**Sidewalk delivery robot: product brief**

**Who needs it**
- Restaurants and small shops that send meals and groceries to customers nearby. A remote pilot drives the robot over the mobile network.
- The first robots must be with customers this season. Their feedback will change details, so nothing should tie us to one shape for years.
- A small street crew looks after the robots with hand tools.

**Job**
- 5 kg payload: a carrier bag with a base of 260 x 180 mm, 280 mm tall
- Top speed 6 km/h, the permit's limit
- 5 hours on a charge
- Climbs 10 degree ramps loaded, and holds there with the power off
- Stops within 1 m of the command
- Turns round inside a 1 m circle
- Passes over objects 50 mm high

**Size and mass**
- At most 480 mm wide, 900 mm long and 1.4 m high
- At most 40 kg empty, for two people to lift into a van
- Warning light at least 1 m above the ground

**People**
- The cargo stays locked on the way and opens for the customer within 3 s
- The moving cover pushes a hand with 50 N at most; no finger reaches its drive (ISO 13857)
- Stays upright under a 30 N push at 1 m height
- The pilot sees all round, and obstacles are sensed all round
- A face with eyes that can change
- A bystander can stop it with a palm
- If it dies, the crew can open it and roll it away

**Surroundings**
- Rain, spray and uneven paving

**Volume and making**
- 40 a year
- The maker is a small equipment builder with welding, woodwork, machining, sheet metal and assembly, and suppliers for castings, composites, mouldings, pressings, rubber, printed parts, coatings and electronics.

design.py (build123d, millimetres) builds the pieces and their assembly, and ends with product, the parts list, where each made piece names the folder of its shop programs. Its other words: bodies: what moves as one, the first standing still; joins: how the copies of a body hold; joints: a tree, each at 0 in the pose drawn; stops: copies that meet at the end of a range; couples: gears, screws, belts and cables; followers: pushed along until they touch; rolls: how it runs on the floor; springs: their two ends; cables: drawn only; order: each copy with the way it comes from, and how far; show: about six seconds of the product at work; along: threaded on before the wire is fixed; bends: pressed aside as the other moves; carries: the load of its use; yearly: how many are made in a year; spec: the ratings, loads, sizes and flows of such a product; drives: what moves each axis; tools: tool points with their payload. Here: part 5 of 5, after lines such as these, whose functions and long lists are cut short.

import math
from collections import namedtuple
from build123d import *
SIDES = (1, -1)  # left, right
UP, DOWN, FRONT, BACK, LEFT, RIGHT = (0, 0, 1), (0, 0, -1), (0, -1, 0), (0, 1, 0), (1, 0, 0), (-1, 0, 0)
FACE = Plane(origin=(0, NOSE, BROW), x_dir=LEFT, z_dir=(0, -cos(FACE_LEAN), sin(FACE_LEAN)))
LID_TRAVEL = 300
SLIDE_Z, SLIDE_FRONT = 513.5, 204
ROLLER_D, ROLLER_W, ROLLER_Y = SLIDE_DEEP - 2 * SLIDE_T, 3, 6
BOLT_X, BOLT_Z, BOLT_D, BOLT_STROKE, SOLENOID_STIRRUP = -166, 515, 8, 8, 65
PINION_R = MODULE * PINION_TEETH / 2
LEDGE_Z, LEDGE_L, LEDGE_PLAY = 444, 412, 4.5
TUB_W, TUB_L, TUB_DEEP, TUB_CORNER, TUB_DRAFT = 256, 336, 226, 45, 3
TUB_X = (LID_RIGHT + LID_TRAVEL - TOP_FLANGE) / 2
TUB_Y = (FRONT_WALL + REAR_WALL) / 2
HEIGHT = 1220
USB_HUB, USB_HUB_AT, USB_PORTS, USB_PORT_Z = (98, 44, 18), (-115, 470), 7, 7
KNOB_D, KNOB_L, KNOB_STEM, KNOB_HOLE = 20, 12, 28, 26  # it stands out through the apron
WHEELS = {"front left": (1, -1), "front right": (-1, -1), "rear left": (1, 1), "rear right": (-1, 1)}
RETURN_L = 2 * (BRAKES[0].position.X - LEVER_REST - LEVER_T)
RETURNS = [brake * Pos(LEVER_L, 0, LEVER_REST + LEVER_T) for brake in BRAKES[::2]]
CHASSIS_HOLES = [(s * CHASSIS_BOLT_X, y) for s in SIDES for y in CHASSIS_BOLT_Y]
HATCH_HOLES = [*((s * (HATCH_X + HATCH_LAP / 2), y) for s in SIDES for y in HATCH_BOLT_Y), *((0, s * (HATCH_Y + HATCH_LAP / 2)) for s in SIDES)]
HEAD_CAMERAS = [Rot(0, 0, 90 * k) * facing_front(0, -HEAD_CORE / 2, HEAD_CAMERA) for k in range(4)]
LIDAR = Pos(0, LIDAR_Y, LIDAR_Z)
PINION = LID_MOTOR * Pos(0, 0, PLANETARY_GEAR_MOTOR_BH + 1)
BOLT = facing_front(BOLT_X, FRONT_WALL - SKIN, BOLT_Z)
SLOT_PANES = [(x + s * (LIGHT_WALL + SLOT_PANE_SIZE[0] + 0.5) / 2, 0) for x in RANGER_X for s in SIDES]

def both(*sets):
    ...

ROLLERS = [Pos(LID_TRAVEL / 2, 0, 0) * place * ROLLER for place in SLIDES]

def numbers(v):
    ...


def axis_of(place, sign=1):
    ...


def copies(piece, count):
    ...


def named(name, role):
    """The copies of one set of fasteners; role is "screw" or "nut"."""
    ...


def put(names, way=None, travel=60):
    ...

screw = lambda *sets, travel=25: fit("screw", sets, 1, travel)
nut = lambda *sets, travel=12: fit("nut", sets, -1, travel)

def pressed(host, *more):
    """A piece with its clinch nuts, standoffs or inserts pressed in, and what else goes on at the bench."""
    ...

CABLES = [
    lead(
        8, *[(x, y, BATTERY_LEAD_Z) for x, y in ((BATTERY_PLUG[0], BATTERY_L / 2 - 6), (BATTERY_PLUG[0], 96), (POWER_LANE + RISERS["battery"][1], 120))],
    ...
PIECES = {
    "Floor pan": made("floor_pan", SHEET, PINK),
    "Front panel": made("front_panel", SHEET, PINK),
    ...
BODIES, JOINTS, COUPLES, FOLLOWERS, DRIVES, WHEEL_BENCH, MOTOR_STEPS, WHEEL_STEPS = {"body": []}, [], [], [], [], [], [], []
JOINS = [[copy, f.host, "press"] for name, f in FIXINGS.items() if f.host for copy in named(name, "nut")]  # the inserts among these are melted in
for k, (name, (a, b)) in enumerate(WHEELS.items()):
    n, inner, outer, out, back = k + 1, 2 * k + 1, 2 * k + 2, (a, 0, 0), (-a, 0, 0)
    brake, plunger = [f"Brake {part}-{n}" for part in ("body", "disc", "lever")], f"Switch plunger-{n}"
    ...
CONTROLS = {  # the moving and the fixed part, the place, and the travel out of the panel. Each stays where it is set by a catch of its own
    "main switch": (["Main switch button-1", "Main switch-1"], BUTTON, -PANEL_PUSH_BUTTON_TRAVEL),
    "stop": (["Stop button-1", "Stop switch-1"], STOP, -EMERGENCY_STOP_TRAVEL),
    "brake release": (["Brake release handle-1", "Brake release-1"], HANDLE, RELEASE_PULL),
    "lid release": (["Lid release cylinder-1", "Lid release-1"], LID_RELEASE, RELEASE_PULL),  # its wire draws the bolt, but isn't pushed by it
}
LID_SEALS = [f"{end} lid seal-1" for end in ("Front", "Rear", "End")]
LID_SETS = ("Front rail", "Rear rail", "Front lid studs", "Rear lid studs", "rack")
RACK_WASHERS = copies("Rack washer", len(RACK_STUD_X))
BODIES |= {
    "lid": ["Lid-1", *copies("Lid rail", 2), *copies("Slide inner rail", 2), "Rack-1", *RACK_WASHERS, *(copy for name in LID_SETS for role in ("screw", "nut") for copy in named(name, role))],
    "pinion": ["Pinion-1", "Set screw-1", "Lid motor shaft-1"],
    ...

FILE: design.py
JOINTS += [
    {"name": "lid", "type": "slide", "on": "body", "moves": "lid", "at": [SLIDE_FRONT, TUB_Y, SLIDE_Z], "axis": [1, 0, 0], "range": [-LID_TRAVEL, 0], "after": {"bolt": BOLT_STROKE}},
    {"name": "pinion", "type": "hinge", "on": "body", "moves": "pinion", "at": numbers(PINION.position), "axis": [0, 1, 0]},
    {"name": "bolt", "type": "slide", "on": "body", "moves": "bolt", "at": numbers(BOLT.position), "axis": [0, -1, 0], "range": [0, BOLT_STROKE]},
    {"name": "lidar head", "type": "hinge", "on": "body", "moves": "lidar head", "at": numbers(LIDAR.position), "axis": [0, 0, 1]},
    *(
        {"name": name, "type": "slide", "on": "body", "moves": name, "at": numbers(place.position), "axis": axis_of(place, math.copysign(1, travel)), "range": [0, abs(travel)], "holds_by": pair}
        for name, (pair, place, travel) in CONTROLS.items()
    ),
]
COUPLES.append({"follows": "pinion", "drive": "lid", "ratio": math.degrees(1 / PINION_R), "between": ["Pinion-1", "Rack-1"]})
for n, (end, place) in enumerate(zip(("front", "rear"), ROLLERS), 1):
    rail, roller, rolling = f"{end} middle rail", f"{end} slide roller", {"drive": "lid", "friction": True, "planet": True}
    BODIES |= {rail: [f"Slide middle rail-{n}"], roller: [f"Slide roller-{n}"]}
    JOINTS += [
        {"name": rail, "type": "slide", "on": "body", "moves": rail, "at": numbers(place.position), "axis": [1, 0, 0], "range": [-LID_TRAVEL / 2, 0]},
        {"name": roller, "type": "hinge", "on": rail, "moves": roller, "at": numbers(place.position), "axis": axis_of(place)},
    ]
    COUPLES += [
        {"follows": rail, "ratio": 0.5, "between": [f"Slide roller-{n}", f"Slide outer rail-{n}"], **rolling},
        {"follows": roller, "ratio": math.degrees(1 / ROLLER_D), "between": [f"Slide roller-{n}", f"Slide inner rail-{n}"], **rolling},
    ]
DRIVES += [
    {"joint": "lid", "by": ["Lid motor-1", "Lid motor shaft-1"], "rated": 36, "peak": 40, "speed": 120},  # the bridge limits the force, and the lid turns back when its encoder stalls
    {"joint": "bolt", "by": ["Bolt solenoid-1", "Lid bolt-1"], "rated": 3, "peak": 5, "speed": 80},  # the coil only draws it back, and a spring inside throws it
    {"joint": "lidar head", "by": ["Lidar base-1", "Lidar head-1"], "rated": 0.01, "peak": 0.02, "speed": 3600},
]
JOINS += [
    *([copy, "Lid-1", "press"] for name in LID_SETS[2:4] for copy in named(name, "screw")),
    *([copy, "Lid rail-1", "press"] for copy in named("rack", "screw")),
    *([copy, "Chassis-1", "press"] for copy in named("strap", "screw")),
    *([copy, "Chassis-1", "weld"] for copy in ("Chassis end-1", "Rear chassis end-1")),  # TIG, all round
    *([f"{hand} cable entry-1", "Floor pan-1", "snap"] for hand in ("Left", "Right")),
    *([copy, host, "snap"] for copy, host in zip(copies("Grommet", 6), 2 * ["Front bulkhead-1"] + 4 * ["Rear bulkhead-1"])),
    *([copy, host, "snap"] for copy, host in zip(copies("Small grommet", 3), 2 * ["Front bulkhead-1"] + ["Rear panel-1"])),
    ["Socket cap-1", "Charging socket-1", "press"],
    *([copy, host, "glue"] for copy, host in zip(LID_SEALS, ("Front panel-1", "Rear panel-1", "Right side panel-1"))),
    ["Gutter seal-1", "Front bulkhead-1", "glue"],
    *([copy, "Head cover-1", "glue"] for copy in copies("Camera pane", 4)),  # all panes are bedded in neutral silicone
    ["Window-1", "Front panel-1", "glue"],
    *([copy, "Slot insert-1", "glue"] for copy in copies("Slot pane", len(SLOT_PANES))),
    *(["Mast seal-1", host, "glue"] for host in ("Rear bulkhead-1", "Mast-1")),
    ["Chassis gasket-1", "Chassis-1", "glue"],
    ["Hatch gasket-1", "Battery hatch-1", "glue"],
    ["Cargo tub-1", "Tub ledge-1", "rests"],
    ["Microphone-1", "Floor pan-1", "snap"],
    ["Battery pad-1", "Battery strap-1", "glue"],
    ["Antenna-1", "Head base-1", "glue"],
]

OUT_OF_FACE, INTO_FACE = tuple(FACE.z_dir), tuple(-FACE.z_dir)
lamp = lambda kind, n: [f"{kind} {part}-{n}" for part in ("base", "reflector", "lens")]
slide = lambda n: [f"Slide {part}-{n}" for part in ("outer rail", "middle rail", "roller", "inner rail")]
SPACERS = copies("Spacer", len(CHASSIS_HOLES) + len(HATCH_HOLES))
PAST_LID, THROUGH_LEDGE = [[0, 60, 0], [-150, 0, 0], [0, 0, 120]], [[0, 0, 30], [TUB_X, TUB_Y, 0], [0, 0, 380]]
# Clinch nuts, standoffs and rivets go into holes and onto seats that flanged plugs have kept bare in the powder coat.
ORDER = [  # the cables are laid in as it goes, and the painted flush studs are pressed in before the powder coat
    *WHEEL_BENCH,
    {"group": "chassis", "steps": [
        put("Chassis-1"), put("Chassis end-1", FRONT, 20), put("Rear chassis end-1", BACK, 20),
        *screw("strap"),
        *({"put": named("chassis", "nut")[3 * k : 3 * k + 3], "path": [[0, 0, -10], [-40 * s, 0, 0], [0, 0, 40]]} for k, s in enumerate(SIDES)),
        put(CONTROLS["brake release"][0], BACK, 30), put("Release nut-1", FRONT, 30),
        put("Motor driver-1", BACK, 200), put("Motor driver-2", FRONT, 200), *screw("Front driver", "Rear driver"), *MOTOR_STEPS, put(copies("Return spring", 2), UP, 30),
        put("Chassis gasket-1", UP, 10), put(SPACERS[: len(CHASSIS_HOLES)], UP, 10),
    ]},
    pressed(
        "Electronics tray-1", put(["Computer-1", "Modem-1", "Display driver-1", "Control board-1"], FRONT), *screw("units", "control board", travel=60),
        put(copies("Rubber mount", 4), BACK, 20), *screw("tray", travel=60),
    ),
    pressed(
        "Front bulkhead-1", put([*copies("Grommet", 2), *copies("Small grommet", 2)], BACK, 12),
        put(["Lid gearbox-1", "Lid motor-1", "Lid motor shaft-1"], FRONT), put(["Bolt solenoid-1", "Lid bolt-1"], FRONT), put("@electronics tray", FRONT), put(copies("Limit switch", 2), BACK),
        *screw("lid motor", "bolt", "limits", "mounts"), put("Pinion-1", BACK), put("Set screw-1", LEFT, 40), put("Gutter seal-1", UP, 10),
    ),
    pressed(
        "Rear bulkhead-1", put(copies("Grommet", 6)[2:], FRONT, 12), put([*copies("Buffer", 2), "Charging socket-1"], FRONT), put("Socket nut-1", BACK, 30), put("Socket cap-1", FRONT, 12),
        put(["Mast foot-1", "Power board-1", "5 V converter-1", "12 V converter-1", "USB hub-1", "Brake resistor-1", "Drip shield-1"], BACK), put("Fuse cover-1", FRONT),
        *screw("buffers", "foot", "power board", "converters", "hub", "resistor", "fuse cover", "roof", travel=40),
    ),
    pressed("Left side panel-1"),
    pressed("Right side panel-1", put("End lid seal-1", UP, 10)),
    {"group": "head", "steps": [
        put("Head base-1"), *(put(f"Camera-{k + 2}", axis_of(place), 30) for k, place in enumerate(HEAD_CAMERAS)), *screw("head cameras"), put("Antenna-1", UP, 20),
        {"group": "cover", "steps": [
            put("Head cover-1"), *(put(f"Camera pane-{k + 1}", axis_of(place), 10) for k, place in enumerate(HEAD_CAMERAS)),
            put(["Beacon base-1", "Beacon lens-1", "Beacon gasket-1"], UP, 20), *screw("beacon", travel=90),
        ]},
        put("@cover", UP, 90), *screw("head cover"),
    ]},
    {"group": "lidar", "steps": [put("Lidar bracket-1"), put(["Lidar base-1", "Lidar head-1"], UP, 20), *screw("lidar", travel=50)]},
    pressed(
        "Rear panel-1", put("Small grommet-3", FRONT, 12), put(lamp("Tail lamp", 1), BACK), put(lamp("Tail lamp", 2), BACK), put("@lidar", BACK), *screw("tail lamps"), *screw("lidar bracket", travel=70),
        put(["Stop switch-1", "Stop button-1"], BACK, 20), put("Stop nut-1", FRONT, 20), put("Stop contacts-1", FRONT, 20),
    ),
    pressed("Display carrier-1", put(["LED matrix-1", "Camera-1"], OUT_OF_FACE, 30), *screw("matrix", "face camera")),
    pressed("Slot insert-1", put(copies("Slot pane", len(SLOT_PANES)), FRONT, 10), put("Range board-1", BACK, 20), *screw("range board")),
    pressed(
        "Front panel-1", put("@display carrier", INTO_FACE, 200), put("Window-1", OUT_OF_FACE, 20), put("Bezel-1", OUT_OF_FACE, 20), put("@slot insert", BACK, 100),
        put(lamp("Headlamp", 1), OUT_OF_FACE), put(lamp("Headlamp", 2), OUT_OF_FACE), *screw("bezel", "slot", "headlamps"), put("Front lid seal-1", UP, 10),
    ),
    pressed("Lid rail-1", *screw("rack"), put("Rack-1", BACK, 20), put(RACK_WASHERS, BACK, 12)),
    pressed("Lid rail-2"),
    {"group": "lid", "steps": [put("Lid-1"), *screw("Front lid studs", "Rear lid studs"), put("@lid rail-1", DOWN, 80), put("@lid rail-2", DOWN, 80), *nut("Front lid studs", "Rear lid studs", travel=70)]},
    {"group": "strap", "steps": [put("Battery strap-1"), put("Battery pad-1", DOWN, 90)]},
    {"group": "hatch", "steps": [put("Battery hatch-1"), put("Hatch gasket-1", DOWN, 10), put(SPACERS[len(CHASSIS_HOLES) :], DOWN, 10)]},
    pressed(
        "Floor pan-1", put(["Left cable entry-1", "Right cable entry-1", "Loudspeaker-1", "Microphone-1"], DOWN, 40), put("Fan-1", UP), put("Fan guard-1", UP),
        *(put([f"Filter hood-{n}", f"Filter mat-{n}"], DOWN, 20) for n in (1, 2)), *(put(CONTROLS[name][0], DOWN) for name in ("main switch", "lid release")),
        put(["Switch nut-1", "Release nut-2"], UP), *screw("speaker", "outlet"), *screw("fan", travel=40), *nut("fan", travel=20),
    ),
    put("@floor pan"),
    put("@front bulkhead", UP, 100), *screw("bulkhead foot"),
    put("@chassis", DOWN, 110), *screw("chassis", travel=400),
    put("@rear bulkhead", UP, 100), {"put": ["Rear apron-1"], "path": [[0, 0, -2.5], [0, KNOB_STEM + 4, 0], [0, 0, -60]]}, *screw("apron", travel=100),
    put("Tub ledge-1", LEFT, 430), *screw("Front ledge", "Rear ledge", travel=100),
    put("@left side panel", LEFT), put("@right side panel", RIGHT), *screw(*both("sill"), travel=60), *screw(*both("side front", "side rear")),
    put("Mast-1", UP, 170), *screw("mast", travel=50), put("Mast seal-1", UP, 540), put("@head", UP), *screw("collar", travel=50), *nut("collar"),
    put(copies("USB plug", USB_PORTS), DOWN, 12),
    put("@rear panel", BACK, 100), *screw(*both("bevel", "rear deck")), *screw("tail", travel=100), put("Rear lid seal-1", UP, 10),
    put("@front panel", FRONT, 250), *screw(*both("wings", "front deck"), "chin"),
    put(slide(1), LEFT, 320), put(slide(2), LEFT, 320), *screw("Front slide", "Rear slide"),
    put("@lid", UP, 100), *screw("Front rail", "Rear rail"),
    {"put": named("rack", "nut")[1:], "path": [[0, 40, 0], [0, 0, -100]]},  # the rack is tightened as it lies on the pinion, on a strip of paper for backlash
    *({"put": names, "path": PAST_LID} for names in (named("rack", "nut")[:1], ["Pinion guard-1"], named("guard", "screw"))),
    put("Battery tray-1", UP, 480), put("Battery-1", UP, 480), put("@strap", UP, 480), *nut("strap", travel=90),  # the battery goes in last, through the open lid, and comes out that way
    *({"put": names, "path": THROUGH_LEDGE} for names in (["@hatch"], named("hatch", "screw"))),
    put("Cargo tub-1", UP, 340),
    *WHEEL_STEPS,
]

product = {
    "name": "Sidewalk delivery robot",
    "yearly": 40,
    "pieces": dict(sorted(PIECES.items())),
    "bodies": BODIES,
    "joins": JOINS,
    "joints": JOINTS,
    "stops": [{"joint": "lid", "at": -LID_TRAVEL, "between": ["Lid rail-2", "Buffer-1"]}, {"joint": "lid", "at": 0, "between": ["Lid rail-2", "Buffer-2"]}],
    "couples": COUPLES,
    "followers": FOLLOWERS,
    "bends": [[seal, "Lid-1"] for seal in LID_SEALS],
    "springs": [
        {"copy": f"Return spring-{k + 1}", "from": [f"{axle} left lever", numbers(place.position)], "to": [f"{axle} right lever", numbers((place * Pos(0, 0, RETURN_L)).position)]}
        for k, (axle, place) in enumerate(zip(("front", "rear"), RETURNS))
    ],
    "drives": DRIVES,
    "tools": [{"on": "Cargo tub-1", "at": [TUB_X, TUB_Y, LEDGE_Z - TUB_DEEP / 2], "payload_kg": 5}],
    "rolls": {"along": [0, -1, 0], "wheels": [[f"{name} wheel", f"Tyre-{k + 1}"] for k, name in enumerate(WHEELS)]},
    "carries": [{"on": ["Cargo tub-1"], "newtons": 50}],
    "cables": CABLES,
    "order": ORDER,
    "show": [
        {"move": {"bolt": BOLT_STROKE}, "seconds": 0.2},
        {"move": {"lid": -LID_TRAVEL}, "seconds": 2.5},
        {"move": {"bolt": 0}, "seconds": 0.2},
        {"light": True, "seconds": 0.3},
        {"move": {"roll": 700, "lidar head": 1440}, "seconds": 2},
        {"move": {"bolt": BOLT_STROKE}, "seconds": 0.2},
        {"move": {"lid": 0}, "seconds": 2.5},
    ],
    # While it drives: electronics and lamps 68 W through the converters, brakes and contactor 7 W, wheels 30 W. Five hours take 70 % of the pack's 756 Wh.
    "spec": {"size": [None, None, HEIGHT], "grams": 35000, "volts": 25.2, "watts": 105, "run_hours": 5},
}
